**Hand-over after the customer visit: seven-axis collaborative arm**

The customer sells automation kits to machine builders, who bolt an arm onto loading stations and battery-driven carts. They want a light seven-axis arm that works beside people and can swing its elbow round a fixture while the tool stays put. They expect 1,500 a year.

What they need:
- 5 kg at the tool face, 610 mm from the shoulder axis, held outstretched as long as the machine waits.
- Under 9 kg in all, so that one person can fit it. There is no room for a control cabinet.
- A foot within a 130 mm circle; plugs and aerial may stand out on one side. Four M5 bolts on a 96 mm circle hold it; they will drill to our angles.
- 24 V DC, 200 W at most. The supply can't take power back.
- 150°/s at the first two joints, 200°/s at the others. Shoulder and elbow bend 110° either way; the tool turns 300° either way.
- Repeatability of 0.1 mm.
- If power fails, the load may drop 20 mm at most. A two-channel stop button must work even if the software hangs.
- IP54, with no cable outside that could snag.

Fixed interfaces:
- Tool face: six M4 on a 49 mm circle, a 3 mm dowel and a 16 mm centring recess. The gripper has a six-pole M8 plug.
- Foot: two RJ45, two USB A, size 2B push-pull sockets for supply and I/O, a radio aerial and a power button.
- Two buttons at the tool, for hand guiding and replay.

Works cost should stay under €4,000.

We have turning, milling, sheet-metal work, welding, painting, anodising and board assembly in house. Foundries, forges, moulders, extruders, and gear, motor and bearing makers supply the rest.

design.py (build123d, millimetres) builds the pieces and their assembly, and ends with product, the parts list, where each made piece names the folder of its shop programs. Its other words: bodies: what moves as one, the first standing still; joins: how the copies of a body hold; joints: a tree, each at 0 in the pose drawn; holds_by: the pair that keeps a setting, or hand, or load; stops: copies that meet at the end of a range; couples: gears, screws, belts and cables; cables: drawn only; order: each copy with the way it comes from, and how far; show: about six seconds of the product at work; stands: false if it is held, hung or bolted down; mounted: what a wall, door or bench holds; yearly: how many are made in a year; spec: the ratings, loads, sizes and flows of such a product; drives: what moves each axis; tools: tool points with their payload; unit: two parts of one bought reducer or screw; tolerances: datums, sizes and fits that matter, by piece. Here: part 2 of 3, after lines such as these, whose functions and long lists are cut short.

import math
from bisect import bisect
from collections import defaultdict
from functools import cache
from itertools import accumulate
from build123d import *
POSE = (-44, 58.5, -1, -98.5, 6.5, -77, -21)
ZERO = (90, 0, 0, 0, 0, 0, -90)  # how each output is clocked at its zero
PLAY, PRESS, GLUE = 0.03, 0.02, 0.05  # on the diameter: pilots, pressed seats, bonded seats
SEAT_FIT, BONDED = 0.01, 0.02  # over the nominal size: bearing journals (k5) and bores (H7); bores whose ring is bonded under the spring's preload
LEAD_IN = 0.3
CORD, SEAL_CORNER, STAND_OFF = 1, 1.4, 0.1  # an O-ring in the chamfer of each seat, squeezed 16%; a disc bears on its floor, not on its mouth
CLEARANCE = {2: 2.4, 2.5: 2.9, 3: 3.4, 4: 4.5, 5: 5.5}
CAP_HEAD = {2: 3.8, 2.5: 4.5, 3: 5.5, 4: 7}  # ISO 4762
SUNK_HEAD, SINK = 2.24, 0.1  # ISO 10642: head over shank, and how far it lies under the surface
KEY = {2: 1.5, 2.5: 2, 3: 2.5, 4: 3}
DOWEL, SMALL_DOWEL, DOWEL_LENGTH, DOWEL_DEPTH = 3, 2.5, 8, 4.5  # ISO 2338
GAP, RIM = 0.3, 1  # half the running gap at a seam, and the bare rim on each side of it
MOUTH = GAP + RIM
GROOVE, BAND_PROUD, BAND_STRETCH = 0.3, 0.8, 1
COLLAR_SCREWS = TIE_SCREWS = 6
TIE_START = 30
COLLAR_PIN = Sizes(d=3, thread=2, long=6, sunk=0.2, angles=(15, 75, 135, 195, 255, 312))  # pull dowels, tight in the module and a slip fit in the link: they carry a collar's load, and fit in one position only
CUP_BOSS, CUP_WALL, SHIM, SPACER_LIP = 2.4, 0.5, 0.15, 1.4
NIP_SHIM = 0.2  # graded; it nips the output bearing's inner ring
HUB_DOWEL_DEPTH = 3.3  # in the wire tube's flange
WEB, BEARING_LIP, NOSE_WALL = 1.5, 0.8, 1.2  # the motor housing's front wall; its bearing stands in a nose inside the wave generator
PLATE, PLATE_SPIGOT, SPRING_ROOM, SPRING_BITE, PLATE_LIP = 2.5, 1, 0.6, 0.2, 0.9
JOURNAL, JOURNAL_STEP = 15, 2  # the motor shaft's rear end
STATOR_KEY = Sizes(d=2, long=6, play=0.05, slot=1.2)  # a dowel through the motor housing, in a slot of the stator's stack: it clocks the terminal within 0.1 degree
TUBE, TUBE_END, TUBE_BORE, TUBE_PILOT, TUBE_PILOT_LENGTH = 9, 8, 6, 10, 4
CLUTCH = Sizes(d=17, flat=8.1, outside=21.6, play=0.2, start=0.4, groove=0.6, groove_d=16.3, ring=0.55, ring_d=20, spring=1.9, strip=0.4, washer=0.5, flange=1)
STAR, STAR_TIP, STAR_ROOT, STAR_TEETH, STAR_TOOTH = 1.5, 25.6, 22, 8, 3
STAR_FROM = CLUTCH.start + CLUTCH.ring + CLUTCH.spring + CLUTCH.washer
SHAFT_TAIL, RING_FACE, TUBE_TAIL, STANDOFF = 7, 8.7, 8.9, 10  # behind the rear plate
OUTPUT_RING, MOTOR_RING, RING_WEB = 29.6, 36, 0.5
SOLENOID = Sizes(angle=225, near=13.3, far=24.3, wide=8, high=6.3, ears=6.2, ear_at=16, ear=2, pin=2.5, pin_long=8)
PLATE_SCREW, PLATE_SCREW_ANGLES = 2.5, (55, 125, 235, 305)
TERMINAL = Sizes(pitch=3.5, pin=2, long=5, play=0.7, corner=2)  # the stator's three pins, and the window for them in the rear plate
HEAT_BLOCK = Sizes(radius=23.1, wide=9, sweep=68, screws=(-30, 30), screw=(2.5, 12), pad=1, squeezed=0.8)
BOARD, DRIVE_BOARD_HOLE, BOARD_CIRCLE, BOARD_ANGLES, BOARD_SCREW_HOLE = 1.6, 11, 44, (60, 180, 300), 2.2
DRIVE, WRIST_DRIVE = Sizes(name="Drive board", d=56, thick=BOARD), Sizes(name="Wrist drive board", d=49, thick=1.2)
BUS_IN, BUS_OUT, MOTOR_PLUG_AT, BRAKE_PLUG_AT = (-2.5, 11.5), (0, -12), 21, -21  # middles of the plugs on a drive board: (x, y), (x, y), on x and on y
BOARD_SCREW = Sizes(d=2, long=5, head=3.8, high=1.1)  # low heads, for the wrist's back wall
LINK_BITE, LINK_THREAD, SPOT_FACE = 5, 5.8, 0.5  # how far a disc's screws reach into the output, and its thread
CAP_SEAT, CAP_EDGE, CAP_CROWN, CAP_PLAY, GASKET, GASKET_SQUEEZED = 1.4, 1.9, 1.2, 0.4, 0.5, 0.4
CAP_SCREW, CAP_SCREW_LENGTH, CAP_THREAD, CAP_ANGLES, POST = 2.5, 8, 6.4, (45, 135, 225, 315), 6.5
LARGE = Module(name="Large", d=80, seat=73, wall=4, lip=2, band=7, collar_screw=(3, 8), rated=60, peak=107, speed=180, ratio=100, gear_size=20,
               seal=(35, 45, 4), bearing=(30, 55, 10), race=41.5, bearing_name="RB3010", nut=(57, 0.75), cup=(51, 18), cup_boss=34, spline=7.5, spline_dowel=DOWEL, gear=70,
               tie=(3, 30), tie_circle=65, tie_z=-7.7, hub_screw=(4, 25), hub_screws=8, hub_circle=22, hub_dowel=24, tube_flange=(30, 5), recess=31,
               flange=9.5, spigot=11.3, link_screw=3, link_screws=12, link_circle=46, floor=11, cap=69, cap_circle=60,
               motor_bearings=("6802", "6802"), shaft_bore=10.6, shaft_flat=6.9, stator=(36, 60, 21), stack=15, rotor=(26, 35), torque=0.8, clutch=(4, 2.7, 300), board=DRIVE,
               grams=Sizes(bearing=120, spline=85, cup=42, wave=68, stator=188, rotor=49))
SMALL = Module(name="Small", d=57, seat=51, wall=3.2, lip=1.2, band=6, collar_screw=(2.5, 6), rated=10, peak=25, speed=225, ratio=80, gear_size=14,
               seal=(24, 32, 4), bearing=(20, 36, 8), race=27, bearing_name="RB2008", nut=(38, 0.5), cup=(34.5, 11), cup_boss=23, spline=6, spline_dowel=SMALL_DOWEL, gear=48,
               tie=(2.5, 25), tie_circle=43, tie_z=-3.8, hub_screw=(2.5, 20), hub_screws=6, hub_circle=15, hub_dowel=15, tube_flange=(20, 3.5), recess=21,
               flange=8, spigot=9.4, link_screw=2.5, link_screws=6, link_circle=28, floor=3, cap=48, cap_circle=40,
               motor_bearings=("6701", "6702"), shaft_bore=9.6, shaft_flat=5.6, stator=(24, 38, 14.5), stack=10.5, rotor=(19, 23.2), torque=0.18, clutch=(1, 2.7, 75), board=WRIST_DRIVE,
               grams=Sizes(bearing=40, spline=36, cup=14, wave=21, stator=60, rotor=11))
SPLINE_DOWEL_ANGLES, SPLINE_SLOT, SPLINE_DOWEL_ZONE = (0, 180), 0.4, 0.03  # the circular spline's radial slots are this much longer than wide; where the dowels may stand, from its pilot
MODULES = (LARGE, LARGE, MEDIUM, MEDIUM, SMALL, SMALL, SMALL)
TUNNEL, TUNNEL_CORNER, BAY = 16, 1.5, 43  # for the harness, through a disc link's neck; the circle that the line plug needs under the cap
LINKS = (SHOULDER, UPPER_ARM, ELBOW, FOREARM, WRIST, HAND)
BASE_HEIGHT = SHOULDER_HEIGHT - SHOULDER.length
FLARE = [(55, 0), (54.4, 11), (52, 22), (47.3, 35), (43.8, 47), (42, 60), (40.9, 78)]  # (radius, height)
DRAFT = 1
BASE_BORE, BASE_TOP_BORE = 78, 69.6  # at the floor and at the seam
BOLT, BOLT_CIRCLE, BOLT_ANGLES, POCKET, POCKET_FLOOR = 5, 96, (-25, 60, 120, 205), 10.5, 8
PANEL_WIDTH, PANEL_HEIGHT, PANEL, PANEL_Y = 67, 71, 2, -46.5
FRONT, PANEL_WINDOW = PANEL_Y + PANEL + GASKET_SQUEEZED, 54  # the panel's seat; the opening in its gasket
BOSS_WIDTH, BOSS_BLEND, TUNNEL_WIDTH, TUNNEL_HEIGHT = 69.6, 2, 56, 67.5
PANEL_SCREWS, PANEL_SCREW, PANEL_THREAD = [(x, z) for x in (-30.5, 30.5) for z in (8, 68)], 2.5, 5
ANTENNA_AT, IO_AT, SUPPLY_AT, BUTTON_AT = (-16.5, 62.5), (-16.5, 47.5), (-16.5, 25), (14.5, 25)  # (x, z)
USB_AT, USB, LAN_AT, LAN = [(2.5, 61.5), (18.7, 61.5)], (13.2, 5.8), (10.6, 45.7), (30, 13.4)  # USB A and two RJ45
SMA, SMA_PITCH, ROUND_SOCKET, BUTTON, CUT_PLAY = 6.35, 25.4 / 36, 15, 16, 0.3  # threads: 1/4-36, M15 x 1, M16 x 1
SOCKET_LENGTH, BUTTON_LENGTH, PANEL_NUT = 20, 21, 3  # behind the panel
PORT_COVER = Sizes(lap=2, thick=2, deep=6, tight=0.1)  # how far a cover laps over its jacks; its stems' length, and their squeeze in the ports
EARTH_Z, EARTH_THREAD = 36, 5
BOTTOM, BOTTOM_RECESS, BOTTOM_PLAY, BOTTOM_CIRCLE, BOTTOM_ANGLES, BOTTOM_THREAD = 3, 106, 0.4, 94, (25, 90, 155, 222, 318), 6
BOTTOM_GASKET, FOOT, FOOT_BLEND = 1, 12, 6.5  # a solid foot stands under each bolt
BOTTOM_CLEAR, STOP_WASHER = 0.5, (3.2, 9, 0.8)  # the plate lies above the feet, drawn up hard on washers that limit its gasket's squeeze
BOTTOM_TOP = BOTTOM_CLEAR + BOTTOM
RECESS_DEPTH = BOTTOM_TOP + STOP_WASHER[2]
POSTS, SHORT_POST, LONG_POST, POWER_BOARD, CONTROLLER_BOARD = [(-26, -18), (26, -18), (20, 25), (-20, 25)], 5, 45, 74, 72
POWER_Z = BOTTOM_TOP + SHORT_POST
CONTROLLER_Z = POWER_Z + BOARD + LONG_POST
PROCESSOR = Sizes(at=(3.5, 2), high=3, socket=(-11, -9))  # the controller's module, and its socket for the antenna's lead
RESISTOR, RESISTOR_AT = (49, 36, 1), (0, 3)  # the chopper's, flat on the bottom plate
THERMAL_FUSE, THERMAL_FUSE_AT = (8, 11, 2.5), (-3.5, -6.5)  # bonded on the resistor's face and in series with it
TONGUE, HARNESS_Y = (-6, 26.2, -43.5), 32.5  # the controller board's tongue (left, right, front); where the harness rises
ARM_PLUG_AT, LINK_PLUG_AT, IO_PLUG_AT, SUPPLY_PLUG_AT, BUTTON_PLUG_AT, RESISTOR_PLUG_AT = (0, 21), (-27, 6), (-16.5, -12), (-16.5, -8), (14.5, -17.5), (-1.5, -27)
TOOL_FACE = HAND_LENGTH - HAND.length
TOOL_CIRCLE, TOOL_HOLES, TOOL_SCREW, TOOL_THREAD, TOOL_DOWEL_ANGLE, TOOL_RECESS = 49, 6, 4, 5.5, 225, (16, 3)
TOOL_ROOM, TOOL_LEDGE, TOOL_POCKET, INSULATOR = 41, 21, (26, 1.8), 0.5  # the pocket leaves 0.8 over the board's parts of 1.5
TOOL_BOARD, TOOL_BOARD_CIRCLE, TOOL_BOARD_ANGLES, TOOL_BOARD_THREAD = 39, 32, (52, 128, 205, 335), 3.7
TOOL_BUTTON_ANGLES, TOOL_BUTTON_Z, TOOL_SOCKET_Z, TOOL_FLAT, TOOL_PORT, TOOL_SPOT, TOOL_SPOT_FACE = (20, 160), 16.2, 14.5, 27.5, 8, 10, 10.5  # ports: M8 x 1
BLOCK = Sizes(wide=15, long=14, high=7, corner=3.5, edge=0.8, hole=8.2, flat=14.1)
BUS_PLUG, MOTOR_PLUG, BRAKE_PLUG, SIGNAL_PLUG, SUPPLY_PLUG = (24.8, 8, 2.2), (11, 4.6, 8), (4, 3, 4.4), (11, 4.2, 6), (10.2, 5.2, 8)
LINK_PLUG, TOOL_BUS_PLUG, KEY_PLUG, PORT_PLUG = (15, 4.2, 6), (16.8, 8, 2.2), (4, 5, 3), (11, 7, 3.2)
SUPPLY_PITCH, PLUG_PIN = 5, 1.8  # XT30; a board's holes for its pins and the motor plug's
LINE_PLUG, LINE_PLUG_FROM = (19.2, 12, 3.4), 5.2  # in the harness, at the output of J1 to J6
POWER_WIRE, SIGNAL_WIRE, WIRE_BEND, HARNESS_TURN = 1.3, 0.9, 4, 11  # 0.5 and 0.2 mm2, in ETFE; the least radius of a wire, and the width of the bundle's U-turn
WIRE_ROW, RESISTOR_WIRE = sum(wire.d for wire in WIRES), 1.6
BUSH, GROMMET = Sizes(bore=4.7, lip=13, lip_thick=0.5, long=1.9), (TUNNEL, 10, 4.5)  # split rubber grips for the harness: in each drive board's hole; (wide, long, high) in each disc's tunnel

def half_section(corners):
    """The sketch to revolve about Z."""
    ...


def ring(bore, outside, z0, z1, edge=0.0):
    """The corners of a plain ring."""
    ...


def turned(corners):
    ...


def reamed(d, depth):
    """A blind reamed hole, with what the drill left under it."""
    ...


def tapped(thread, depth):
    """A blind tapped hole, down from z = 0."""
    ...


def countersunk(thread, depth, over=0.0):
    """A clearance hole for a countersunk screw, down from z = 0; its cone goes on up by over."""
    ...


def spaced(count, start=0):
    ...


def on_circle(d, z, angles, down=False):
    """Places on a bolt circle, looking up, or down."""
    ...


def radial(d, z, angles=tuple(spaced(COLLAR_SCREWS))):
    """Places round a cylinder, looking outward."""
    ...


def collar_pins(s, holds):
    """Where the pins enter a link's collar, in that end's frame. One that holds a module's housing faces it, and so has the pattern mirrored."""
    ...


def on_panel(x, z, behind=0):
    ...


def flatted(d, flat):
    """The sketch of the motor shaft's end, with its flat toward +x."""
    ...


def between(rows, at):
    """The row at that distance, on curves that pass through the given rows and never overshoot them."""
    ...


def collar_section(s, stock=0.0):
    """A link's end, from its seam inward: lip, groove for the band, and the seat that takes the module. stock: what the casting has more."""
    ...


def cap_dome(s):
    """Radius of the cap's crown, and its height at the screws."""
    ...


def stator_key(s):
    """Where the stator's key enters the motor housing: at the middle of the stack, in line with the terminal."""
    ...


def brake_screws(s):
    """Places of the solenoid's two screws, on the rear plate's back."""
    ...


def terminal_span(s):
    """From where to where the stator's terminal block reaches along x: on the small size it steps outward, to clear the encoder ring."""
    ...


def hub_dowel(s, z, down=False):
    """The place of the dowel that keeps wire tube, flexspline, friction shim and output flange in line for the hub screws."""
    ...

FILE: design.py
@cache
def make_drive_board(k):
    """Its top looks at the encoder rings."""
    with BuildPart() as part:
        with BuildSketch():
            Circle(k.d / 2)
            Circle(DRIVE_BOARD_HOLE / 2, mode=Mode.SUBTRACT)
            with Locations(on_circle(BOARD_CIRCLE, 0, BOARD_ANGLES)):
                Circle(BOARD_SCREW_HOLE / 2, mode=Mode.SUBTRACT)
            with Locations((MOTOR_PLUG_AT, 0)), GridLocations(0, TERMINAL.pitch, 1, 3):
                Circle(PLUG_PIN / 2, mode=Mode.SUBTRACT)
        extrude(amount=k.thick)
    return part.part


# ================================================================ base
def flare_sketch():
    """Half of the base's outside, up to its collar."""
    neck, slope = (LARGE.d / 2, BASE_HEIGHT - LARGE.collar), math.tan(math.radians(DRAFT))
    with BuildSketch(Plane.XZ) as sketch:
        with BuildLine():
            Spline(*FLARE, tangents=((-2 * slope, 1), (-slope, 1)))
            Polyline(FLARE[-1], neck, (0, neck[1]), (0, 0), FLARE[0])
        make_face()
    return sketch.sketch


@cache
def base_outside(front=FRONT):
    """The flared column with the panel's boss and the bolt pockets."""
    flare = flare_sketch()
    with BuildPart() as part:
        revolve(flare, Axis.Z)
        with BuildSketch():
            with Locations((0, -35)):
                Rectangle(BOSS_WIDTH, 40)
        extrude(amount=PANEL_HEIGHT, taper=DRAFT)
        fillet(part.edges(Select.NEW), BOSS_BLEND)
        split(bisect_by=Plane.XZ.offset(-front), keep=Keep.BOTTOM)
        with BuildSketch(Plane.XY.offset(POCKET_FLOOR)):
            with Locations(on_circle(BOLT_CIRCLE + 12, 0, BOLT_ANGLES)):
                SlotCenterToCenter(12, POCKET)
        extrude(amount=PANEL_HEIGHT, taper=-DRAFT, mode=Mode.SUBTRACT)
    return part.part


@cache
def base_inside():
    """The room for controller and first joint, and the tunnel from it to the panel."""
    with BuildPart() as part:
        Cone(BASE_BORE / 2, BASE_TOP_BORE / 2, BASE_HEIGHT, align=(Align.CENTER, Align.CENTER, Align.MIN))
        with BuildSketch():
            with Locations((0, -35)):
                Rectangle(TUNNEL_WIDTH, 40)
        extrude(amount=TUNNEL_HEIGHT, taper=DRAFT)
    return part.part


def recess_sketch(play=0.0):
    """The bottom plate's recess, round the four feet."""
    with BuildSketch() as sketch:
        Circle((BOTTOM_RECESS - play) / 2)
        with Locations(on_circle(BOLT_CIRCLE, 0, BOLT_ANGLES)):
            Circle((FOOT + play) / 2, mode=Mode.SUBTRACT)
        fillet([corner for corner in sketch.vertices() if abs(corner.Y) > 1], FOOT_BLEND - play / 2)
    return sketch.sketch


def bottom_sketch():
    """The bottom plate's outline; its front edge bears on the panel's gasket."""
    return recess_sketch(BOTTOM_PLAY) - Pos(0, FRONT) * Rectangle(BOTTOM_RECESS, 20, align=(Align.CENTER, Align.MAX))


AT_BASE_COLLAR = Pos(0, 0, BASE_HEIGHT) * Rot(180, 0, 0)
EARTH_AT = Pos(between([(z, r) for r, z in FLARE], EARTH_Z)[0], 0, EARTH_Z) * Rot(0, 90, 0)


@cache
def make_base():
    outer, inner, recess = base_outside(), base_inside(), recess_sketch()
    with BuildPart() as part:
        add(outer)
        add(inner, mode=Mode.SUBTRACT)
        with Locations(AT_BASE_COLLAR):
            add(turned(collar_section(LARGE)))
            add(turned(ring(0, LARGE.seat, MOUTH + 2, LARGE.seat_depth)), mode=Mode.SUBTRACT)
            with Locations(radial(LARGE.d - 2 * GROOVE, LARGE.screw_z)):  # under the band
                add(countersunk(LARGE.collar_screw[0], 4, over=2 * GROOVE), mode=Mode.SUBTRACT)
            with Locations(collar_pins(LARGE, holds=True)):  # under the band
                Hole((COLLAR_PIN.d + PRESS) / 2, depth=4)
        extrude(recess, amount=RECESS_DEPTH, dir=(0, 0, 1), mode=Mode.SUBTRACT)
        with Locations(on_circle(BOLT_CIRCLE, POCKET_FLOOR, BOLT_ANGLES)):
            Hole(CLEARANCE[BOLT] / 2, depth=POCKET_FLOOR)
        with Locations(on_circle(BOTTOM_CIRCLE, RECESS_DEPTH, BOTTOM_ANGLES, down=True)):
            add(tapped(3, BOTTOM_THREAD), mode=Mode.SUBTRACT)
        with Locations([on_panel(x, z, FRONT - PANEL_Y) for x, z in PANEL_SCREWS]):
            add(tapped(PANEL_SCREW, PANEL_THREAD), mode=Mode.SUBTRACT)
        with Locations(EARTH_AT * Pos(0, 0, 1)):  # for an earth lead
            add(tapped(3, EARTH_THREAD + 1), mode=Mode.SUBTRACT)
    return part.part


@cache
def make_bottom_plate():
    """Closes the base, and carries the boards and the chopper's resistor."""
    outline = bottom_sketch()
    with BuildPart() as part:
        with BuildSketch():
            add(outline)
            with Locations(*POSTS, RESISTOR_AT):
                Circle(3 / 2, mode=Mode.SUBTRACT)  # M3
        extrude(amount=BOTTOM)
        with Locations(on_circle(BOTTOM_CIRCLE, 0, BOTTOM_ANGLES, down=True)):
            add(countersunk(3, BOTTOM), mode=Mode.SUBTRACT)
    return part.part


@cache
def make_bottom_gasket():
    """Open toward the panel, where its two ends butt on the panel's gasket and close the round."""
    outline = bottom_sketch()
    with BuildPart() as part:
        with BuildSketch():
            add(outline)
            Circle(BASE_BORE / 2, mode=Mode.SUBTRACT)
            Rectangle(PANEL_WINDOW, BOTTOM_RECESS, align=(Align.CENTER, Align.MAX), mode=Mode.SUBTRACT)
            with Locations(on_circle(BOTTOM_CIRCLE, 0, BOTTOM_ANGLES)):
                Circle(STOP_WASHER[1] / 2, mode=Mode.SUBTRACT)
        extrude(amount=BOTTOM_GASKET)
    return part.part


@cache
def make_panel_gasket():
    """Behind the panel."""
    with BuildPart() as part:
        with BuildSketch():
            RectangleRounded(PANEL_WIDTH, PANEL_HEIGHT, 1, align=(Align.CENTER, Align.MIN))
            with Locations((0, BOTTOM_TOP)):
                RectangleRounded(PANEL_WINDOW, TUNNEL_HEIGHT - BOTTOM_TOP, 2, align=(Align.CENTER, Align.MIN), mode=Mode.SUBTRACT)
            with Locations(PANEL_SCREWS):
                Circle(CLEARANCE[PANEL_SCREW] / 2, mode=Mode.SUBTRACT)
        extrude(amount=-GASKET)
    return part.part


@cache
def make_panel():
    """x and y of this piece are x and z of the base; its face is at z = 0."""
    with BuildPart() as part:
        with BuildSketch():
            RectangleRounded(PANEL_WIDTH, PANEL_HEIGHT, 1, align=(Align.CENTER, Align.MIN))
            for places, d in (([ANTENNA_AT], SMA + CUT_PLAY), ([IO_AT, SUPPLY_AT], ROUND_SOCKET + CUT_PLAY), ([BUTTON_AT], BUTTON + CUT_PLAY), (PANEL_SCREWS, CLEARANCE[PANEL_SCREW])):
                with Locations(places):
                    Circle(d / 2, mode=Mode.SUBTRACT)
            for places, (wide, high) in ((USB_AT, USB), ([LAN_AT], LAN)):
                with Locations(places):
                    RectangleRounded(wide + 2 * CUT_PLAY, high + 2 * CUT_PLAY, 0.5, mode=Mode.SUBTRACT)
        extrude(amount=-PANEL)
    return part.part


@cache
def make_port_cover(wide, high, apart, port, port_y):
    """Rubber: it laps over two ports and the panel round them, and holds by a stem in each port."""
    k = PORT_COVER
    with BuildPart() as part:
        with BuildSketch():
            RectangleRounded(wide + 2 * k.lap, high + 2 * k.lap, 1)
        extrude(amount=k.thick)
        with Locations((-apart / 2, port_y, 0), (apart / 2, port_y, 0)):
            Box(port[0] + k.tight, port[1] + k.tight, k.deep, align=(Align.CENTER, Align.CENTER, Align.MAX))
    return part.part


@cache
def make_power_board():
    """Fuses, stop relays with the processor that watches speed and current, soft start, brake chopper and 5 V supply."""
    with BuildPart() as part:
        with BuildSketch():
            Circle(POWER_BOARD / 2)
            with Locations(POSTS):
                Circle(3.2 / 2, mode=Mode.SUBTRACT)
            with Locations(SUPPLY_PLUG_AT, RESISTOR_PLUG_AT), GridLocations(SUPPLY_PITCH, 0, 2, 1):
                Circle(PLUG_PIN / 2, mode=Mode.SUBTRACT)
        extrude(amount=BOARD)
    return part.part


@cache
def make_controller_board():
    """Its tongue carries the USB and network jacks; notches clear the I/O socket and the harness."""
    left, right, front = TONGUE
    with BuildPart() as part:
        with BuildSketch() as sketch:
            Circle(CONTROLLER_BOARD / 2)
            with Locations((left, -22.5)):
                Rectangle(40, 20, align=(Align.MAX, Align.MAX), mode=Mode.SUBTRACT)
            with Locations((left, front)):
                Rectangle(right - left, 20, align=(Align.MIN, Align.MIN))
            fillet(sketch.vertices().sort_by_distance((left, -22.5, 0))[0], 1)
            with Locations((0, HARNESS_Y + 3)):
                RectangleRounded(WIRE_ROW + 3.5, 12, 2, mode=Mode.SUBTRACT)
            with Locations(POSTS):
                Circle(3.2 / 2, mode=Mode.SUBTRACT)
        extrude(amount=BOARD)
    return part.part


# ================================================================ tool end
def tool_flange_section():
    s, floor = SMALL, SMALL.d - 2 * GROOVE
    return [(s.d, TOOL_FACE, 0.8), (s.d, s.collar), (floor, s.collar), (floor, MOUTH + s.lip), (s.d, MOUTH + s.lip), (s.d, MOUTH),
            (s.seat, MOUTH, SEAL_CORNER), (s.seat, s.spigot + GAP), (TOOL_ROOM, s.spigot + GAP), (TOOL_ROOM, TOOL_LEDGE), (TOOL_POCKET[0], TOOL_LEDGE), (TOOL_POCKET[0], TOOL_LEDGE + TOOL_POCKET[1]),
            (0, TOOL_LEDGE + TOOL_POCKET[1]), (0, TOOL_FACE - TOOL_RECESS[1]), (TOOL_RECESS[0], TOOL_FACE - TOOL_RECESS[1]), (TOOL_RECESS[0], TOOL_FACE, LEAD_IN)]


@cache
def make_tool_flange():
    """Six M4 on a 49 circle, a dowel hole and a centring recess take the tool."""
    with BuildPart() as part:
        revolve(half_section(tool_flange_section()), Axis.Z)
        with Locations(on_circle(TOOL_CIRCLE, TOOL_FACE, spaced(TOOL_HOLES, 90))):
            add(tapped(TOOL_SCREW, TOOL_THREAD), mode=Mode.SUBTRACT)
        with Locations(on_circle(TOOL_CIRCLE, TOOL_FACE, [TOOL_DOWEL_ANGLE])):
            add(reamed(DOWEL, DOWEL_DEPTH), mode=Mode.SUBTRACT)
        with Locations(radial(SMALL.d - 2 * GROOVE, SMALL.screw_z)):  # under the band
            add(countersunk(SMALL.collar_screw[0], 4, over=2 * GROOVE), mode=Mode.SUBTRACT)
        with Locations(collar_pins(SMALL, holds=False)):  # under the band
            Hole((COLLAR_PIN.d + PRESS) / 2, depth=4)
        with Locations(radial(2 * TOOL_FLAT, TOOL_BUTTON_Z, TOOL_BUTTON_ANGLES)):
            Box(BLOCK.flat, 2 * BLOCK.wide, 2, align=(Align.CENTER, Align.CENTER, Align.MIN), mode=Mode.SUBTRACT)
            Hole(TOOL_PORT / 2, depth=9)
        with Locations(radial(2 * TOOL_FLAT, TOOL_SOCKET_Z, [90])):
            Cylinder(TOOL_SPOT_FACE / 2, 2, align=(Align.CENTER, Align.CENTER, Align.MIN), mode=Mode.SUBTRACT)
            Hole(TOOL_PORT / 2, depth=9)
        with Locations(on_circle(TOOL_BOARD_CIRCLE, TOOL_LEDGE, TOOL_BOARD_ANGLES, down=True)):
            add(tapped(2, TOOL_BOARD_THREAD), mode=Mode.SUBTRACT)
    return part.part


@cache
def make_button_block():
    with BuildPart() as part:
        with BuildSketch():
            RectangleRounded(BLOCK.long, BLOCK.wide, BLOCK.corner)
            Circle(BLOCK.hole / 2, mode=Mode.SUBTRACT)
        extrude(amount=BLOCK.high)
        chamfer(part.faces().sort_by(Axis.Z)[-1].outer_wire().edges(), BLOCK.edge)
    return part.part


@cache
def make_tool_board():
    """Reads the buttons, and serves the tool's socket."""
    with BuildPart() as part:
        with BuildSketch():
            Circle(TOOL_BOARD / 2)
            with Locations(on_circle(TOOL_BOARD_CIRCLE, 0, TOOL_BOARD_ANGLES)):
                Circle(BOARD_SCREW_HOLE / 2, mode=Mode.SUBTRACT)
        extrude(amount=BOARD)
    return part.part


@cache
def make_tool_insulator():
    """Keeps the tool board's copper off the flange's ledge."""
    with BuildPart() as part:
        with BuildSketch():
            Circle((TOOL_ROOM - 0.5) / 2)
            Circle((TOOL_POCKET[0] - 0.2) / 2, mode=Mode.SUBTRACT)
            with Locations(on_circle(TOOL_BOARD_CIRCLE, 0, TOOL_BOARD_ANGLES)):
                Circle(BOARD_SCREW_HOLE / 2, mode=Mode.SUBTRACT)
        extrude(amount=INSULATOR)
    return part.part


# ================================================================ bought parts
@cache
def make_round(*corners):
    """Any bought part that is round."""
    with BuildPart() as part:
        revolve(half_section(list(corners)), Axis.Z)
    return part.part


@cache
def make_screw(standard, d, length):
    """ISO 4762 cap, ISO 10642 countersunk, ISO 7380 button or low head."""
    head, top, key = {"ISO4762": ([(CAP_HEAD[d], d, 0.1 * d), (CAP_HEAD[d], 0), (d, 0)], d, KEY[d]),
                      "low": ([(BOARD_SCREW.head, BOARD_SCREW.high, 0.1 * d), (BOARD_SCREW.head, 0), (d, 0)], BOARD_SCREW.high, 1.3),
                      "ISO10642": ([(SUNK_HEAD * d, 0), (d, (1 - SUNK_HEAD) * d / 2)], 0, KEY[d] - 0.5),
                      "ISO7380": ([(0.9 * d, 0.55 * d), (1.6 * d, 0.3 * d), (1.88 * d, 0.1 * d), (1.88 * d, 0), (d, 0)], 0.55 * d, KEY[d] - 0.5)}[standard]
    with BuildPart() as part:
        revolve(half_section([(0, top), *head, (d, -length, 0.1 * d), (0, -length)]), Axis.Z)
        with BuildSketch(Plane.XY.offset(top)):
            RegularPolygon(key / 2, 6, major_radius=False)
        extrude(amount=-0.44 * d, mode=Mode.SUBTRACT)
    return part.part


@cache
def make_hexagon(flats, high, bore, stud=0, depth=None):
    """A nut, or a standoff with its stud below z = 0."""
    with BuildPart() as part:
        with BuildSketch():
            RegularPolygon(flats / 2, 6, major_radius=False, rotation=30)
        extrude(amount=high)
        with Locations((0, 0, high)):
            Hole(bore / 2, depth=depth)
        if stud:
            Cylinder(bore / 2, stud, align=(Align.CENTER, Align.CENTER, Align.MAX))
    return part.part


def make_race(sizes, race, inner):
    """One ring of a bearing, standing on z = 0."""
    bore, outer, wide = sizes
    d, other = (bore, race - 0.1) if inner else (outer, race + 0.1)
    return make_round((d, 0, 0.25), (d, wide, 0.25), (other, wide), (other, 0))


def make_seal(s):
    bore, outer, wide = s.seal
    return make_round((outer + 0.2, 0), (outer + 0.2, -wide, LEAD_IN), (outer - 2, -wide), (outer - 2, -1), (bore + 2.4, -1), (bore + 1.6, -wide + 1.2), (bore - 0.3, -wide + 1.2), (bore + 1, 0))


@cache
def make_o_ring(s):
    with BuildPart() as part:
        Torus((s.seat + CORD) / 2, CORD / 2)
    return part.part


@cache
def make_shim(s):
    """Steel foil set with diamond grit, between the flexspline and the output."""
    with BuildPart() as part:
        with BuildSketch():
            Circle(s.cup_boss / 2)
            Circle(TUBE_PILOT / 2, mode=Mode.SUBTRACT)
            with Locations(on_circle(s.hub_circle, 0, spaced(s.hub_screws))):
                Circle(CLEARANCE[s.hub_screw[0]] / 2, mode=Mode.SUBTRACT)
            with Locations(hub_dowel(s, 0)):
                Circle(CLEARANCE[SMALL_DOWEL] / 2, mode=Mode.SUBTRACT)
        extrude(amount=-SHIM)
    return part.part


def make_nip_shim(s):
    """Picked by the bearing's measured width, in steps of 0.02, for a nip of 0.02 to 0.04."""
    return make_round(*ring(s.bearing[0] + 0.1, s.seal[0] - 0.6, 0, NIP_SHIM))


@cache
def make_stator(s):
    """Potted, with a slot along its stack for the key, and a terminal block whose three pins plug straight into the drive board."""
    (bore, outer, long), end, (near, far) = s.stator, s.stack_z - s.stack, terminal_span(s)
    back, step, face = s.stator_z - long, s.end_z - GAP, s.board_z + MOTOR_PLUG[2]
    with BuildPart() as part:
        revolve(half_section([(outer - 3, s.stator_z, 1), (outer - 3, s.stack_z), (outer, s.stack_z, LEAD_IN), (outer, end), (outer - 3, end), (outer - 3, back), (bore, back, 0.5), (bore, s.stator_z, 1)]), Axis.Z)
        with Locations(radial(outer, s.stack_z - s.stack / 2, [0])):
            Box(s.stack, STATOR_KEY.d + STATOR_KEY.play, 2 * STATOR_KEY.slot, mode=Mode.SUBTRACT)
        for reach, z0, z1 in ((min(far, outer / 2 - 3), back, step), (far, step, face)):
            with Locations((near, 0, z0)):
                Box(reach - near, MOTOR_PLUG[0], z0 - z1, align=(Align.MIN, Align.CENTER, Align.MAX))
        with Locations((MOTOR_PLUG_AT, 0, face)), GridLocations(0, TERMINAL.pitch, 1, 3):
            add(turned([(0, 0), (TERMINAL.pin, 0), (TERMINAL.pin, -TERMINAL.long, 0.5), (0, -TERMINAL.long)]))
    return part.part


def make_rotor(s):
    return make_round(*ring(*s.rotor, s.stack_z - s.stack, s.stack_z, LEAD_IN))


def make_wave_spring(s):
    """Drawn flat, and a little into the ring that it presses."""
    return make_round(*ring(s.motor_race + 1, s.motor_bearing[1] - 0.4, -SPRING_ROOM, SPRING_BITE))


@cache
def make_brake_spring(s):
    """One wave washer of the nest: three waves. The nest is drawn a little into the keyed washer that it presses."""
    k = CLUTCH
    rise = k.spring + SPRING_BITE - s.clutch[0] * k.strip
    wave = lambda d: Edge.make_spline([(d / 2 * math.cos(a), d / 2 * math.sin(a), rise * (1 + math.cos(3 * a)) / 2 - SPRING_BITE) for a in map(math.radians, spaced(36))], periodic=True)
    with BuildPart() as part:
        extrude(Face.make_surface_from_curves(wave(k.d + 2 * k.play), wave(k.outside - k.play)), amount=k.strip, dir=(0, 0, 1))
    return part.part


def make_brake_ring():
    return make_round(*ring(CLUTCH.groove_d, CLUTCH.ring_d, -CLUTCH.ring, 0))


def make_collar_pin():
    """Tapped through: a screw run down onto the floor of its hole jacks it out, so that the joint opens without harm."""
    k = COLLAR_PIN
    return make_round((k.d, 0, 0.1), (k.d, -k.long, 0.2), (k.thread, -k.long), (k.thread, 0))


@cache
def make_circular_spline(s):
    """The gear housing's pilot centres it. The dowels stand in radial slots, and so take only torque."""
    with BuildPart() as part:
        revolve(half_section(ring(s.cup[0] + 0.8, s.gear, s.motor_z, s.spline_z, LEAD_IN)), Axis.Z)
        with Locations(on_circle(s.tie_circle, s.spline_z, spaced(TIE_SCREWS, TIE_START))):
            Hole(CLEARANCE[s.tie[0]] / 2)
        with BuildSketch(Plane.XY.offset(s.motor_z)):
            with Locations(on_circle(s.tie_circle, 0, SPLINE_DOWEL_ANGLES)):
                SlotCenterToCenter(SPLINE_SLOT, s.spline_dowel + PRESS)
        extrude(amount=s.spline, mode=Mode.SUBTRACT)
    return part.part


@cache
def make_flexspline(s):
    """Its teeth aren't drawn."""
    (d, long), floor, boss = s.cup, s.cup_z - CUP_BOSS, s.cup_z - SHIM
    with BuildPart() as part:
        revolve(half_section([(s.cup_boss, boss), (s.cup_boss, floor + CUP_WALL), (d, floor + CUP_WALL, LEAD_IN), (d, s.spline_z), (d + 0.6, s.spline_z), (d + 0.6, s.cup_z - long),
                              (d - 2 * CUP_WALL, s.cup_z - long), (d - 2 * CUP_WALL, floor), (TUBE_PILOT, floor, LEAD_IN), (TUBE_PILOT, boss)]), Axis.Z)
        with Locations(on_circle(s.hub_circle, s.cup_z, spaced(s.hub_screws))):
            Hole(CLEARANCE[s.hub_screw[0]] / 2)
        with Locations(hub_dowel(s, s.cup_z)):
            Hole((SMALL_DOWEL + 0.1) / 2)
    return part.part


@cache
def make_wave_generator(s):
    """The oval cam with its thin ball bearing, whose bore is 35.6 / 30.3 / 25.1: under it the cam is 4.3 / 3.1 / 2 thick where it is hollow. Drawn round and as one."""
    d, hollow, rear, hub = s.cup[0] - 2 * CUP_WALL - 0.1, s.nose + 2 * GAP, s.motor_z + 0.5, s.nose_z - BEARING_LIP
    web, rim, journal = s.tube_flange[0] + 1, rear + s.spline + 0.5, s.front_bearing[0]
    with BuildPart() as part:
        revolve(half_section([(0, s.wave_z), (web, s.wave_z), (web, rim), (d, rim, LEAD_IN), (d, rear, LEAD_IN), (hollow, rear), (hollow, s.nose_z + 0.5),
                              (journal + JOURNAL_STEP, s.nose_z + 0.5), (journal + JOURNAL_STEP, hub), (0, hub)]), Axis.Z)
        extrude(flatted(journal + SEAT_FIT + PLAY, s.shaft_flat + PLAY / 2), amount=s.motor_z, dir=(0, 0, 1), mode=Mode.SUBTRACT)
    return part.part


@cache
def make_solenoid():
    """Lies on the rear plate, its pin toward the star."""
    k = SOLENOID
    with BuildPart() as part:
        with Locations((k.near, 0, 0)):
            Box(k.far - k.near, k.wide, k.high, align=(Align.MIN, Align.CENTER, Align.MAX))
        with BuildSketch():
            with Locations((k.ear_at, 0)):
                SlotCenterToCenter(2 * k.ears, 4.4, rotation=90)
                with Locations((0, -k.ears), (0, k.ears)):
                    Circle(BOARD_SCREW_HOLE / 2, mode=Mode.SUBTRACT)
        extrude(amount=-k.ear)
        with Locations(Pos(k.near, 0, -STAR_FROM - STAR / 2) * Rot(0, -90, 0)):
            Hole(k.pin / 2, depth=k.pin_long)
    return part.part

def make_brake_pin():
    """Drawn back, as it is under power."""
    return make_round(*ring(0, SOLENOID.pin, SOLENOID.near, SOLENOID.near + SOLENOID.pin_long, LEAD_IN))


def make_motor_ring():
    """Ten pole pairs, as the rotor has, on a steel cup that reaches round the output's ring and screens it. It sits on the brake collar's end, and bears none of the clutch's load."""
    k, seat, web, cup = CLUTCH, -STAR_FROM - STAR - CLUTCH.flange, -SOLENOID.high - GAP, OUTPUT_RING + 2 * GAP
    return make_round((k.ring_d, seat), (k.ring_d, web), (MOTOR_RING, web), (MOTOR_RING, -RING_FACE), (cup, -RING_FACE), (cup, web - RING_WEB), (k.d + GLUE, web - RING_WEB), (k.d + GLUE, seat, 0.2))


def make_output_ring():
    """Two nonius tracks of 32 and 31 pole pairs. The motor's ring adds under 0.1 mT at their wavelength to their 23 mT, which is 0.01 degrees."""
    bore, back = TUBE_END + GLUE - SEAT_FIT, -SOLENOID.high - 2 * GAP - RING_WEB
    return make_round((TUBE + 0.4, -SHAFT_TAIL), (TUBE + 0.4, back), (OUTPUT_RING, back), (OUTPUT_RING, -RING_FACE), (bore, -RING_FACE), (bore, -SHAFT_TAIL, 0.2))


@cache
def make_motor_socket():
    """Stands on z = 0, and takes the stator's pins."""
    wide, deep, high = MOTOR_PLUG
    with BuildPart() as part:
        Box(deep, wide, high, align=(Align.CENTER, Align.CENTER, Align.MIN))
        with Locations((0, 0, high)), GridLocations(0, TERMINAL.pitch, 1, 3):
            CounterSinkHole(TERMINAL.pin / 2, TERMINAL.pin / 2 + 0.5, depth=TERMINAL.long + 0.5, counter_sink_angle=90)
    return part.part


@cache
def make_resistor():
    """Thick film on a steel plate."""
    with BuildPart() as part:
        with BuildSketch():
            RectangleRounded(*RESISTOR[:2], 2)
            Circle(3.2 / 2, mode=Mode.SUBTRACT)
        extrude(amount=RESISTOR[2])
    return part.part


@cache
def make_thermal_fuse():
    with BuildPart() as part:
        with BuildSketch():
            RectangleRounded(*THERMAL_FUSE[:2], 1)
        extrude(amount=THERMAL_FUSE[2])
    return part.part


def make_bush():
    """z = 0 is the board's underside, where its mouth flares. The wires are set in it, so that no twist reaches their contacts."""
    k, hole = BUSH, DRIVE_BOARD_HOLE + 0.3
    return make_round((k.lip, -k.lip_thick), (k.lip, 0), (hole, 0), (hole, k.long, LEAD_IN), (k.bore, k.long), (k.bore, k.long - 0.7), (k.bore + 1.6, 0.3), (k.bore + 4.6, -k.lip_thick))


@cache
def make_plug(wide, deep, high):
    """A socket with its keyed plug in it, standing on z = 0, drawn as one block."""
    with BuildPart() as part:
        Box(wide, deep, high, align=(Align.CENTER, Align.CENTER, Align.MIN))
        with Locations((0, deep / 2, high)):
            Box(wide / 3, deep / 3, 0.8, mode=Mode.SUBTRACT)  # latch
        chamfer(part.edges().filter_by(Axis.Z).group_by(Axis.Y)[0], 0.6)  # key
    return part.part


@cache
def make_grommet():
    """Lies on z = 0 and fills the tunnel, with the nine wires side by side along x."""
    wide, long, high = GROMMET
    with BuildPart() as part:
        with BuildSketch(Plane.XZ), Locations((0, high / 2)):
            RectangleRounded(wide, high, TUNNEL_CORNER)
            SlotOverall(WIRE_ROW, POWER_WIRE, mode=Mode.SUBTRACT)
        extrude(amount=long / 2, both=True)
    return part.part


@cache
def make_round_socket():
    """Push-pull socket, size 2B; its insert is a part of its own."""
    return make_round((18, 0), (18, 1.5, 0.6), (12.4, 1.5, 0.5), (12.4, -7), (9, -7), (9, -SOCKET_LENGTH), (13, -SOCKET_LENGTH), (13, -12), (ROUND_SOCKET, -12), (ROUND_SOCKET, 0))


@cache
def make_socket_insert(poles):
    with BuildPart() as part:
        revolve(half_section(ring(0, 9, -SOCKET_LENGTH, -0.5)), Axis.Z)
        with Locations((0, 0, -0.5)), PolarLocations(2 if poles == 2 else 3, poles):
            Hole(1 if poles == 2 else 0.4, depth=5)
    return part.part


def make_power_button():
    return make_round((0, 2), (12, 2, 0.3), (12, 0.8), (13, 0.8), (13, 1.8), (15.5, 1.8), (17.8, 0.6), (17.8, 0), (BUTTON, 0), (BUTTON, -14), (14, -14), (14, -BUTTON_LENGTH), (0, -BUTTON_LENGTH))


def make_tool_button():
    foot = TOOL_ROOM / 2 - 0.5 - TOOL_FLAT - BLOCK.high
    return make_round((0, 2), (7, 2, 0.4), (7, 0.6), (8, 0.6), (8, 1.2), (11, 1.2, 0.5), (11, 0), (TOOL_PORT, 0), (TOOL_PORT, foot), (0, foot))


@cache
def make_tool_socket():
    """Six-pole M8 socket with flying leads, two on each pole of the supply. Their crimped contacts pass its thread loose, and get their housing inside the flange."""
    foot = TOOL_ROOM / 2 - 0.5 - TOOL_FLAT
    with BuildPart() as part:
        revolve(half_section([(0, 7), (5.6, 7), (5.6, 9), (7.6, 9, 0.4), (7.6, 2.5), (TOOL_SPOT, 2.5, 0.5), (TOOL_SPOT, 0, LEAD_IN), (TOOL_PORT, 0), (TOOL_PORT, foot), (0, foot)]), Axis.Z)
        with Locations((0, 0, 7)), PolarLocations(1.7, 6):
            Hole(0.4, depth=3)
    return part.part


@cache
def make_antenna_jack():
    with BuildPart() as part:
        revolve(half_section([(0, 7), (SMA, 7, 0.3), (SMA, -PANEL), (8.6, -PANEL), (8.6, -PANEL - 2), (4, -PANEL - 2), (4, -PANEL - 7), (0, -PANEL - 7)]), Axis.Z)
    return part.part


@cache
def make_antenna_elbow():
    """The brass coupling nut and elbow; +y is up."""
    with BuildPart() as part:
        with BuildSketch(Plane.XY.offset(2)):
            RegularPolygon(4, 6, major_radius=False)
        extrude(amount=6)
        with Locations((0, 0, 8)):
            Cylinder(3.2, 9, align=(Align.CENTER, Align.CENTER, Align.MIN))
        with Locations(Pos(0, 0, 13) * Rot(-90, 0, 0)):
            Cylinder(3, 4, align=(Align.CENTER, Align.CENTER, Align.MIN))
        Cylinder(SMA / 2, 14, mode=Mode.SUBTRACT)
    return part.part


def make_antenna():
    return make_round((0, 4), (8.4, 4, 0.5), (8.4, 10), (9.6, 11), (9.4, 24), (8.4, 36), (6.6, 45), (5, 47), (2.6, 48), (0, 48))


@cache
def make_usb_jack():
    """USB A; its foot stands on the controller board."""
    (wide, high), lift = USB, USB_AT[0][1] - CONTROLLER_Z - BOARD
    with BuildPart() as part:
        Box(wide, high, 14, align=(Align.CENTER, Align.CENTER, Align.MAX))
        with Locations((0, -lift, -4)):
            Box(wide, lift, 10, align=(Align.CENTER, Align.MIN, Align.MAX))
        Box(12.5, 5.1, 18, mode=Mode.SUBTRACT)
        with Locations((0, 1.2, -0.6)):
            Box(11.1, 1.8, 9, align=(Align.CENTER, Align.CENTER, Align.MAX))  # tongue
    return part.part


@cache
def make_lan_jack():
    """The shield of two RJ45; it hangs under the controller board."""
    (wide, high), lift = LAN, CONTROLLER_Z - LAN_AT[1]
    with BuildPart() as part:
        Box(wide, high, 21, align=(Align.CENTER, Align.CENTER, Align.MAX))
        with Locations((0, lift, -4)):
            Box(wide, lift, 17, align=(Align.CENTER, Align.MAX, Align.MAX))
        with GridLocations(wide / 2 - 0.6, 0, 2, 1):
            Box(13, 11.4, 32, mode=Mode.SUBTRACT)
    return part.part


@cache
def make_lan_insert():
    with BuildPart() as part:
        with Locations((0, 0, -0.2)):
            Box(13, 11.4, 15.8, align=(Align.CENTER, Align.CENTER, Align.MAX))
        with Locations((0, 1.5, 0)):
            Box(11.8, 7, 28, mode=Mode.SUBTRACT)
        with Locations((0, -3, 0)):
            Box(6.2, 3, 28, mode=Mode.SUBTRACT)
            Box(4, 4.4, 28, mode=Mode.SUBTRACT)
    return part.part


# ================================================================ where each copy lies, what carries it, and how it goes in
LINK_NAMES = ("base", "shoulder", "upper arm", "elbow", "forearm", "wrist", "hand", "flange")
FLANGES = ("output flange", "pitch output flange")  # roll and pitch joints take turns
FLIP, UP, DOWN = Rot(180, 0, 0), (0, 0, 1), (0, 0, -1)
PLACES, BODIES, JOINS, CABLES = defaultdict(list), {name: [] for name in LINK_NAMES}, [], []

FIXED, MOVING, FRAMES = [Pos(0, 0, BASE_HEIGHT)], [], []  # each module's housing and output, and each link
for link, pose, zero in zip((*LINKS, None), POSE, ZERO):
    MOVING.append(FIXED[-1] * Rot(0, 0, pose + zero))
    if link:
        near, far = (link.at_mouth, link.at_foot) if link.disc else (link.at_foot, link.at_mouth)
        FRAMES.append(MOVING[-1] * near.inverse())
        FIXED.append(FRAMES[-1] * far * FLIP)


def point(frame, at=(0, 0, 0)):
    return [round(c, 3) for c in (frame * Pos(*at)).position]


def heading(frame, way=UP):
    return [round(c, 6) for c in (frame * Pos(*way)).position - frame.position]


def fit(piece, body, *places):
    """Sets copies of a piece on a body, and gives their names."""
    names = [f"{piece}-{len(PLACES[piece]) + k + 1}" for k in range(len(places))]
    PLACES[piece] += places
    BODIES.setdefault(body, []).extend(names)
    return names


def join(names, other, how):
    JOINS.extend([name, other[0], how] for name in names)
    return names


def put(names, frame, way=UP, travel=30):
    return [{"put": names, "from": heading(frame, way), "travel": travel}]


def group(name, first, steps, frame, way, travel):
    """What is built aside, and then goes in as one."""
    return [{"group": name, "steps": [{"put": first}, *steps]}, *put(["@" + name], frame, way, travel)]


def screws(piece, body, frame, places, travel=30):
    """Screws that all point one way go in in one step."""
    steps = defaultdict(list)
    for place in places:
        steps[tuple(heading(frame * place))] += fit(piece, body, frame * place)
    return [{"put": names, "from": list(way), "travel": travel} for way, names in steps.items()]


def o_ring(s, body, frame, side):
    """In the corner between a module's rim and its seat, on the housing's side (-1) or the output's."""
    return put(fit(f"{s.name} O-ring", body, frame * Pos(0, 0, side * (MOUTH + 0.4 * CORD))), frame, (0, 0, side), 15 if side > 0 else 40)


def collar(s, body, frame, side, module):
    """The radial pins and screws that hold a module's piece in a link's seat, and the band over them. "opened": the band is stretched over the link."""
    pins = screws("Collar pin", body, frame, radial(s.d - 2 * GROOVE - 2 * COLLAR_PIN.sunk, side * s.screw_z, COLLAR_PIN.angles), 10)
    join([name for step in pins for name in step["put"]], [module], "press")
    return [*pins, *screws("Sunk screw M%gx%g" % s.collar_screw, body, frame, radial(s.d - 2 * GROOVE - 2 * SINK, side * s.screw_z), 12),
            {"put": fit(f"{s.name} band", body, frame * Pos(0, 0, side * s.screw_z)), "in_place": "opened"}]


def run(body, frame, corners, radius):
    """A cable's points and directions along straight runs with round bends."""
    corners = [Vector(corner) for corner in corners]
    ways = [(b - a).normalized() for a, b in zip(corners, corners[1:])]
    marks = [(corners[0], ways[0])]
    for corner, before, after in zip(corners[1:], ways, ways[1:]):
        half = math.radians(before.get_angle(after)) / 2
        leg, bulge = radius * math.tan(half), radius * (1 / math.cos(half) - 1)
        marks += [(corner - before * leg, before), (corner + (after - before).normalized() * bulge, (before + after).normalized()), (corner + after * leg, after)]
    return [[body, point(frame, at), heading(frame, way)] for at, way in marks + [(corners[-1], ways[-1])]]


def cable(d, colour, *runs):
    CABLES.append({"d": d, "finish": f"{colour} plastic", "through": sum(runs, [])})


def board_frame(s):
    """The drive board's underside."""
    return Pos(0, 0, s.board_z - s.board.thick)


def brake(n, shaft):
    """The steps that build the nth joint's clutch, press it on the motor shaft, and fit the solenoid."""
    s, fixed, held, rotor = MODULES[n], FIXED[n], LINK_NAMES[n], f"rotor {n + 1}"
    behind = lambda depth: fixed * Pos(0, 0, s.plate_z - depth)
    solenoid, hub = behind(0) * Rot(0, 0, SOLENOID.angle), join(fit("Brake collar", rotor, behind(0)), shaft, "press")
    clutch = [*put(fit("Brake star", f"star {n + 1}", behind(STAR_FROM + STAR)), fixed, UP, 10),
              *put(fit("Brake washer", rotor, behind(STAR_FROM)), fixed, UP, 10),
              *[put(fit(f"{s.name} brake spring", rotor, behind(STAR_FROM - CLUTCH.washer - k * CLUTCH.strip)), fixed, UP, 10)[0] for k in range(s.clutch[0])],
              {"put": fit("Brake retaining ring", rotor, behind(CLUTCH.start)), "in_place": "wound"}]
    lead, plug = (Rot(0, 0, SOLENOID.angle) * Pos(SOLENOID.far - 3, SOLENOID.wide / 2, -SOLENOID.ear)).position, (0, BRAKE_PLUG_AT, -SOLENOID.ear)
    cable(1, "blue", run(held, behind(0), [lead, plug, (0, BRAKE_PLUG_AT, BRAKE_PLUG[2] - STANDOFF)], 3.3))
    return hub, [*group(f"clutch {n + 1}", hub, clutch, fixed, DOWN, 12),
                 *put(fit("Brake solenoid", held, solenoid) + fit("Brake pin", f"brake pin {n + 1}", solenoid * Pos(0, 0, -STAR_FROM - STAR / 2) * Rot(0, 90, 0)), fixed, DOWN, 15),
                 *screws("Screw M2x5", held, fixed, [place * Pos(0, 0, SOLENOID.ear) for place in brake_screws(s)])]


def heat_path(body, plate):
    """The steps that fit heat block and pad; plate looks out of the rear plate's back."""
    k, top = HEAT_BLOCK, STANDOFF - HEAT_BLOCK.squeezed
    block = fit("Heat block", body, plate)
    return [*put(block, plate, UP, 15), *screws("Sunk screw M%gx%g" % k.screw, body, plate, on_circle(2 * k.radius, top - SINK, k.screws), 20),
            *put(join(fit("Heat pad", body, plate * Pos(0, 0, top - (k.pad - k.squeezed) / 2)), block, "glue"), plate, UP, 10)]


def joint_module(n):
    """The steps that build the nth joint and slide it into its link."""
    s, fixed, moving = MODULES[n], FIXED[n], MOVING[n]
    held, turning, rotor = LINK_NAMES[n], LINK_NAMES[n + 1], f"rotor {n + 1}"
    own = lambda piece, body, z=0: fit(f"{s.name} {piece}", body, (moving if body == turning else fixed) * Pos(0, 0, z))
    ball = lambda name, z, outer, inner: fit(f"Bearing {name} outer ring", outer, fixed * Pos(0, 0, z)) + fit(f"Bearing {name} inner ring", inner, fixed * Pos(0, 0, z))
    back, board = fixed * Pos(0, 0, s.plate_z), fixed * board_frame(s)

    gear_housing, motor_housing, shaft, tube = own("gear housing", held), own("motor housing", held), own("motor shaft", rotor), own("wire tube", turning)
    front, rear = (ball(name, z, held, rotor) for name, z in zip(s.motor_bearings, (s.front_z, s.rear_z)))
    rear_plate = own("rear plate", held)
    join([front[1], rear[1]], shaft, "press")
    join(front[:1], motor_housing, "glue")
    join(rear[:1], rear_plate, "glue")
    key = fixed * stator_key(s)[0] * FLIP
    motor = [*put(join(fit("Stator key", held, key), motor_housing, "press"), key, DOWN, 10),
             *put(join(own("stator", held), motor_housing, "glue"), fixed, DOWN, 40),
             *put(front, fixed, DOWN, 40),
             *group(f"shaft {n + 1}", shaft, put(join(own("rotor", rotor), shaft, "glue"), fixed, DOWN, 40), fixed, DOWN, 50),
             *put(join(own("wave generator", rotor), shaft, "glue"), fixed, UP, 15),
             *put(rear, fixed, DOWN, 20),
             *put(fit(f"Wave spring {s.motor_bearings[1]}", held, fixed * Pos(0, 0, s.rear_z)), fixed, DOWN, 15),
             *put(rear_plate, fixed, DOWN, 20)]
    hub, brake_steps = brake(n, shaft)
    if s.board is DRIVE:
        motor += screws(f"Screw M{PLATE_SCREW}x8", held, fixed, on_circle(s.tie_circle, s.plate_z, PLATE_SCREW_ANGLES, down=True)) + heat_path(held, back * FLIP)
    motor += screws("Board standoff" if s.board is DRIVE else "Long-stud standoff", held, fixed, on_circle(BOARD_CIRCLE, s.plate_z, BOARD_ANGLES, down=True)) + brake_steps

    drive_board, tail = fit(s.board.name, held, board), ball("MR128", s.plate_z - SHAFT_TAIL, rotor, turning)
    join(tail[:1], shaft, "glue")
    plugs = [*put(join(fit("Motor plug", held, board * Pos(MOTOR_PLUG_AT, 0, s.board.thick)) + fit("Brake plug", held, board * Pos(0, BRAKE_PLUG_AT, s.board.thick)), drive_board, "solder"), fixed, UP, 10),
             *put(join(fit("Bus plug", held, *(board * Pos(*at) * Rot(0, 180, 0) for at in (BUS_IN, BUS_OUT))), drive_board, "solder"), fixed, DOWN, 10)]
    dowel = {DOWEL: "Dowel", SMALL_DOWEL: "Small dowel"}[s.spline_dowel]
    dowels = join(fit(dowel, held, *(fixed * place for place in on_circle(s.tie_circle, s.spline_z + DOWEL_DEPTH, SPLINE_DOWEL_ANGLES, down=True))), gear_housing, "press")
    cup = [*put(join(fit("Small dowel", turning, moving * hub_dowel(s, s.cup_z - CUP_BOSS - HUB_DOWEL_DEPTH)[0]), tube, "press"), fixed, UP, 10),
           *put(own("flexspline", turning), fixed, UP, 30),
           *put(own("friction shim", turning, s.cup_z), fixed, UP, 10)]
    steps = [*o_ring(s, held, fixed, -1),
             *put(dowels, fixed, DOWN, 20),
             *put(own("output bearing outer ring", held, s.cup_z) + own("output bearing inner ring", turning, s.cup_z), fixed, DOWN, 40),
             *put(join(own("seal", held, -GAP), gear_housing, "press"), fixed, UP, 10),
             *put(own("spacer", held), fixed, DOWN, 30),
             *group(f"cup {n + 1}", tube, cup, fixed, DOWN, 35),
             *put(own("circular spline", held), fixed, DOWN, 45),
             *group(f"motor {n + 1}", motor_housing, motor, fixed, DOWN, 60),
             *screws("Screw M%gx%g" % s.tie, held, fixed, on_circle(s.tie_circle, s.tie_z, spaced(TIE_SCREWS, TIE_START)), 40),
             *group(f"output {n + 1}", own(FLANGES[n % 2], turning), put(own("nip shim", turning, s.bearing_z), fixed, DOWN, 15), fixed, UP, 25),
             *o_ring(s, turning, moving, 1),
             *screws("Screw M%gx%g" % s.hub_screw, turning, moving, on_circle(s.hub_circle, s.recess_z, spaced(s.hub_screws)), 40),
             *put(tail, fixed, DOWN, 12),
             *put(join(fit("Motor encoder ring", rotor, back), hub, "glue"), fixed, DOWN, 12),
             *put(join(fit("Output encoder ring", turning, back), tube, "glue"), fixed, DOWN, 12),
             *group(f"drive {n + 1}", drive_board, plugs, fixed, DOWN, 15),
             *screws("Board screw", held, board, on_circle(BOARD_CIRCLE, 0, BOARD_ANGLES, down=True)),
             *put(join(fit("Harness bush", held, board), drive_board, "press"), fixed, DOWN, 10)]  # it is split, and goes in after the plug that slides over its place
    return group(f"joint {n + 1}", gear_housing, steps, fixed, UP, 85) + collar(s, held, fixed, -1, gear_housing[0])


def copy_in(n, piece):
    """The copy of a module's piece that is in the nth joint."""
    return f"{MODULES[n].name} {piece}-{MODULES[:n + 1].count(MODULES[n])}"


def output_of(n):
    """The copy that is the nth joint's output flange."""
    return f"{MODULES[n].name} {FLANGES[n % 2]}-{MODULES[n % 2:n + 1:2].count(MODULES[n])}"


def line_plug(link):
    """The middle of the plug at which a link's lead parts from the joint before it: under the cap, or in the foot. Its y points back along the harness."""
    s = link.drum
    if link.disc:
        return Pos(0, link.seam - s.floor_z - s.link_screw - 0.2 - LINE_PLUG[2] / 2, -LINE_PLUG_FROM - LINE_PLUG[1] / 2) * Rot(90, 0, 0)
    return Pos(0, 0, s.flange + 3 + HARNESS_TURN - link.length)


def tunnel_mouth(link):
    """How far from a disc's axis the harness leaves the room under the cap."""
    return max(link.drum.spot_face, BAY) / 2


def link_shell(n):
    """The steps that fix the nth link to its joint's output."""
    link, s, moving, body = LINKS[n], MODULES[n], MOVING[n], LINK_NAMES[n + 1]
    casting, plug = fit(link.name, body, FRAMES[n]), put(fit("Line plug", body, FRAMES[n] * line_plug(link) * Pos(0, 0, -LINE_PLUG[2] / 2)), moving, UP, 15)
    if not link.disc:
        return plug + put(casting, moving, UP, 25) + collar(s, body, moving, 1, output_of(n))
    dowels = join(fit("Dowel", body, *(moving * place for place in on_circle(s.link_circle, s.flange - DOWEL_DEPTH, s.link_dowels))), [output_of(n)], "press")
    grommet = join(fit("Harness grommet", body, FRAMES[n] * Pos(0, link.seam - s.floor_z - SPOT_FACE, -tunnel_mouth(link) - 2 - GROMMET[1] / 2) * Rot(90, 0, 0)), casting, "glue")
    cap = moving * Pos(0, 0, link.face - CAP_SEAT + GASKET_SQUEEZED)
    return [*put(dowels, moving, UP, 10), *put(casting, moving, UP, 15), {"put": grommet, "path": [heading(FRAMES[n], (0, 0, GROMMET[1] + 5)), heading(FRAMES[n], (0, -12, 0))]},
            *screws(f"Screw M{s.link_screw}x{s.floor + LINK_BITE}", body, moving, on_circle(s.link_circle, s.floor_z, spaced(s.link_screws, s.link_start))), *plug,
            *put(fit(f"{s.name} gasket", body, cap * Pos(0, 0, -GASKET)), moving, UP, 10),
            *put(fit(f"{s.name} cap", body, cap), moving, UP, 10),
            *screws(f"Sunk screw M{CAP_SCREW}x{CAP_SCREW_LENGTH}", body, cap, on_circle(s.cap_circle, cap_dome(s)[1] - 2 * SINK, CAP_ANGLES), 12)]


def controller():
    """The steps that put the boards and the panel into the base."""
    here, front = Pos(), on_panel(0, 0)
    on_posts = lambda z: [Pos(x, y, z) for x, y in POSTS]
    power_top = POWER_Z + BOARD
    power, control = fit("Power board", "base", Pos(0, 0, POWER_Z)), fit("Controller board", "base", Pos(0, 0, CONTROLLER_Z))
    power_plugs = (fit("Bus plug", "base", Pos(*ARM_PLUG_AT, power_top)) + fit("Supply plug", "base", Pos(*SUPPLY_PLUG_AT, power_top), Pos(*RESISTOR_PLUG_AT, power_top))
                   + fit("Signal plug", "base", Pos(*BUTTON_PLUG_AT, power_top)) + fit("Link plug", "base", Pos(*LINK_PLUG_AT, power_top) * Rot(0, 0, 90)))
    control_plugs = fit("Signal plug", "base", Pos(*IO_PLUG_AT, CONTROLLER_Z) * FLIP) + fit("Link plug", "base", Pos(*LINK_PLUG_AT, CONTROLLER_Z) * Rot(0, 0, 90) * FLIP)
    lan = fit("Network jack", "base", on_panel(*LAN_AT))
    inserts = fit("Network insert", "base", *(on_panel(LAN_AT[0] + side * (LAN[0] / 4 - 0.3), LAN_AT[1]) for side in (-1, 1)))
    jacks = [*put(join(fit("USB jack", "base", *(on_panel(*at) for at in USB_AT)), control, "solder"), here, UP, 10),
             *put(join(control_plugs, control, "solder"), here, DOWN, 10), *put(join(lan, control, "solder") + inserts, here, DOWN, 10)]
    resistor, hot = fit("Chopper resistor", "base", Pos(*RESISTOR_AT, BOTTOM_TOP)), BOTTOM_TOP + RESISTOR[2]
    stack = [*put(fit("Bottom gasket", "base", Pos(0, 0, (BOTTOM_TOP + RECESS_DEPTH - BOTTOM_GASKET) / 2)), here, UP, 10),
             *put(fit("Stop washer", "base", *on_circle(BOTTOM_CIRCLE, BOTTOM_TOP, BOTTOM_ANGLES)), here, UP, 10),
             *put(resistor, here, UP, 10),
             *put(fit("Resistor screw", "base", Pos(*RESISTOR_AT, hot)), here, UP, 10),
             *put(join(fit("Thermal fuse", "base", Pos(*THERMAL_FUSE_AT, hot)), resistor, "glue"), here, UP, 10),
             *put(fit("Short post", "base", *on_posts(BOTTOM_TOP)), here, UP, 10),
             *group("power", power, put(join(power_plugs, power, "solder"), here, UP, 10), here, UP, 10),
             *put(fit("Long post", "base", *on_posts(power_top)), here, UP, 10),
             *group("control", control, jacks, here, UP, 30),
             *screws("Screw M3x8", "base", here, on_posts(CONTROLLER_Z + BOARD))]
    sockets = [*put(fit("Supply socket", "base", on_panel(*SUPPLY_AT)) + fit("Supply insert", "base", on_panel(*SUPPLY_AT)), front, UP, 30),
               *put(fit("Signal socket", "base", on_panel(*IO_AT)) + fit("Signal insert", "base", on_panel(*IO_AT)), front, UP, 30),
               *put(fit("Power button", "base", on_panel(*BUTTON_AT)), front, UP, 30),
               *put(fit("Socket nut", "base", *(on_panel(*at, PANEL) * FLIP for at in (SUPPLY_AT, IO_AT))) + fit("Button nut", "base", on_panel(*BUTTON_AT, PANEL) * FLIP), front, DOWN, 25),
               *put(fit("Antenna jack", "base", on_panel(*ANTENNA_AT)), front, DOWN, 15),
               *put(fit("Antenna nut", "base", on_panel(*ANTENNA_AT)), front, UP, 10)]
    for x, colour in ((-2, "black"), (2, "red")):
        (socket_x, z), (plug_x, y) = SUPPLY_AT, SUPPLY_PLUG_AT
        cable(2, colour, run("base", here, [(socket_x + x, PANEL_Y + SOCKET_LENGTH, z), (plug_x + x, y, z), (plug_x + x, y, power_top + SUPPLY_PLUG[2])], 6.2))
        (plug_x, y), low, high, out = RESISTOR_PLUG_AT, hot + RESISTOR_WIRE / 2, power_top + SUPPLY_PLUG[2], -POWER_BOARD / 2 - 3
        way = [(THERMAL_FUSE_AT[1] - THERMAL_FUSE[1] / 2 if x < 0 else RESISTOR_AT[1] - RESISTOR[1] / 2 + 2, low), (out, low), (out, high + 6), (y, high + 6), (y, high)]
        cable(RESISTOR_WIRE, "orange", run("base", here, [(plug_x + x, *corner) for corner in way], 5))
    x, y = THERMAL_FUSE_AT[0], THERMAL_FUSE_AT[1] + THERMAL_FUSE[1] / 2
    cable(RESISTOR_WIRE, "orange", run("base", here, [(x - 1, y, low), (x - 1, RESISTOR_AT[1] + RESISTOR[1] / 2 - 2, low)], 0))
    (x, z), y = BUTTON_AT, BUTTON_PLUG_AT[1]
    cable(2.4, "grey", run("base", here, [(x, PANEL_Y + BUTTON_LENGTH, z), (x, y, z), (x, y, power_top + SIGNAL_PLUG[2])], 7.5))
    (x, z), y, level = IO_AT, IO_PLUG_AT[1] - SIGNAL_PLUG[1] / 2, CONTROLLER_Z - 4
    cable(3, "grey", run("base", here, [(x, PANEL_Y + SOCKET_LENGTH, z), (x, PANEL_Y + SOCKET_LENGTH + 3, z), (x, y - 3, level), (x, y, level)], 10))
    cable(3.6, "grey", run("base", here, [(*LINK_PLUG_AT, power_top + LINK_PLUG[2]), (*LINK_PLUG_AT, CONTROLLER_Z - LINK_PLUG[2])], 0))
    (x, z), (socket_x, y), coax = ANTENNA_AT, PROCESSOR.socket, 1.1
    level = CONTROLLER_Z + BOARD + PROCESSOR.high + coax / 2
    cable(coax, "black", run("base", here, [(x, PANEL_Y + PANEL + 7, z), (x, y - 18, z), (socket_x, y - 8, level), (socket_x, y, level)], 4))
    return [*group("controller", fit("Bottom plate", "base", Pos(0, 0, BOTTOM_CLEAR)), stack, here, DOWN, 75),
            *screws("Sunk screw M3x8", "base", here, on_circle(BOTTOM_CIRCLE, BOTTOM_CLEAR + SINK, BOTTOM_ANGLES, down=True), 12),
            *put(fit("Panel gasket", "base", on_panel(0, 0, PANEL + (GASKET_SQUEEZED - GASKET) / 2)), front, UP, 15),
            *group("panel", fit("Panel", "base", front), sockets, front, UP, 30),
            *screws("Panel screw", "base", here, [on_panel(*at) for at in PANEL_SCREWS], 12),
            *put(fit("Antenna elbow", "base", on_panel(*ANTENNA_AT)) + fit("Antenna", "base", on_panel(*ANTENNA_AT) * Pos(0, 0, 13) * Rot(-90, 0, 0)), front, UP, 12),
            *put(join(fit("USB cover", "base", on_panel((USB_AT[0][0] + USB_AT[1][0]) / 2, USB_AT[0][1])), ["USB jack-1"], "press")
                 + join(fit("Network cover", "base", on_panel(*LAN_AT)), inserts, "press"), front, UP, 12)]
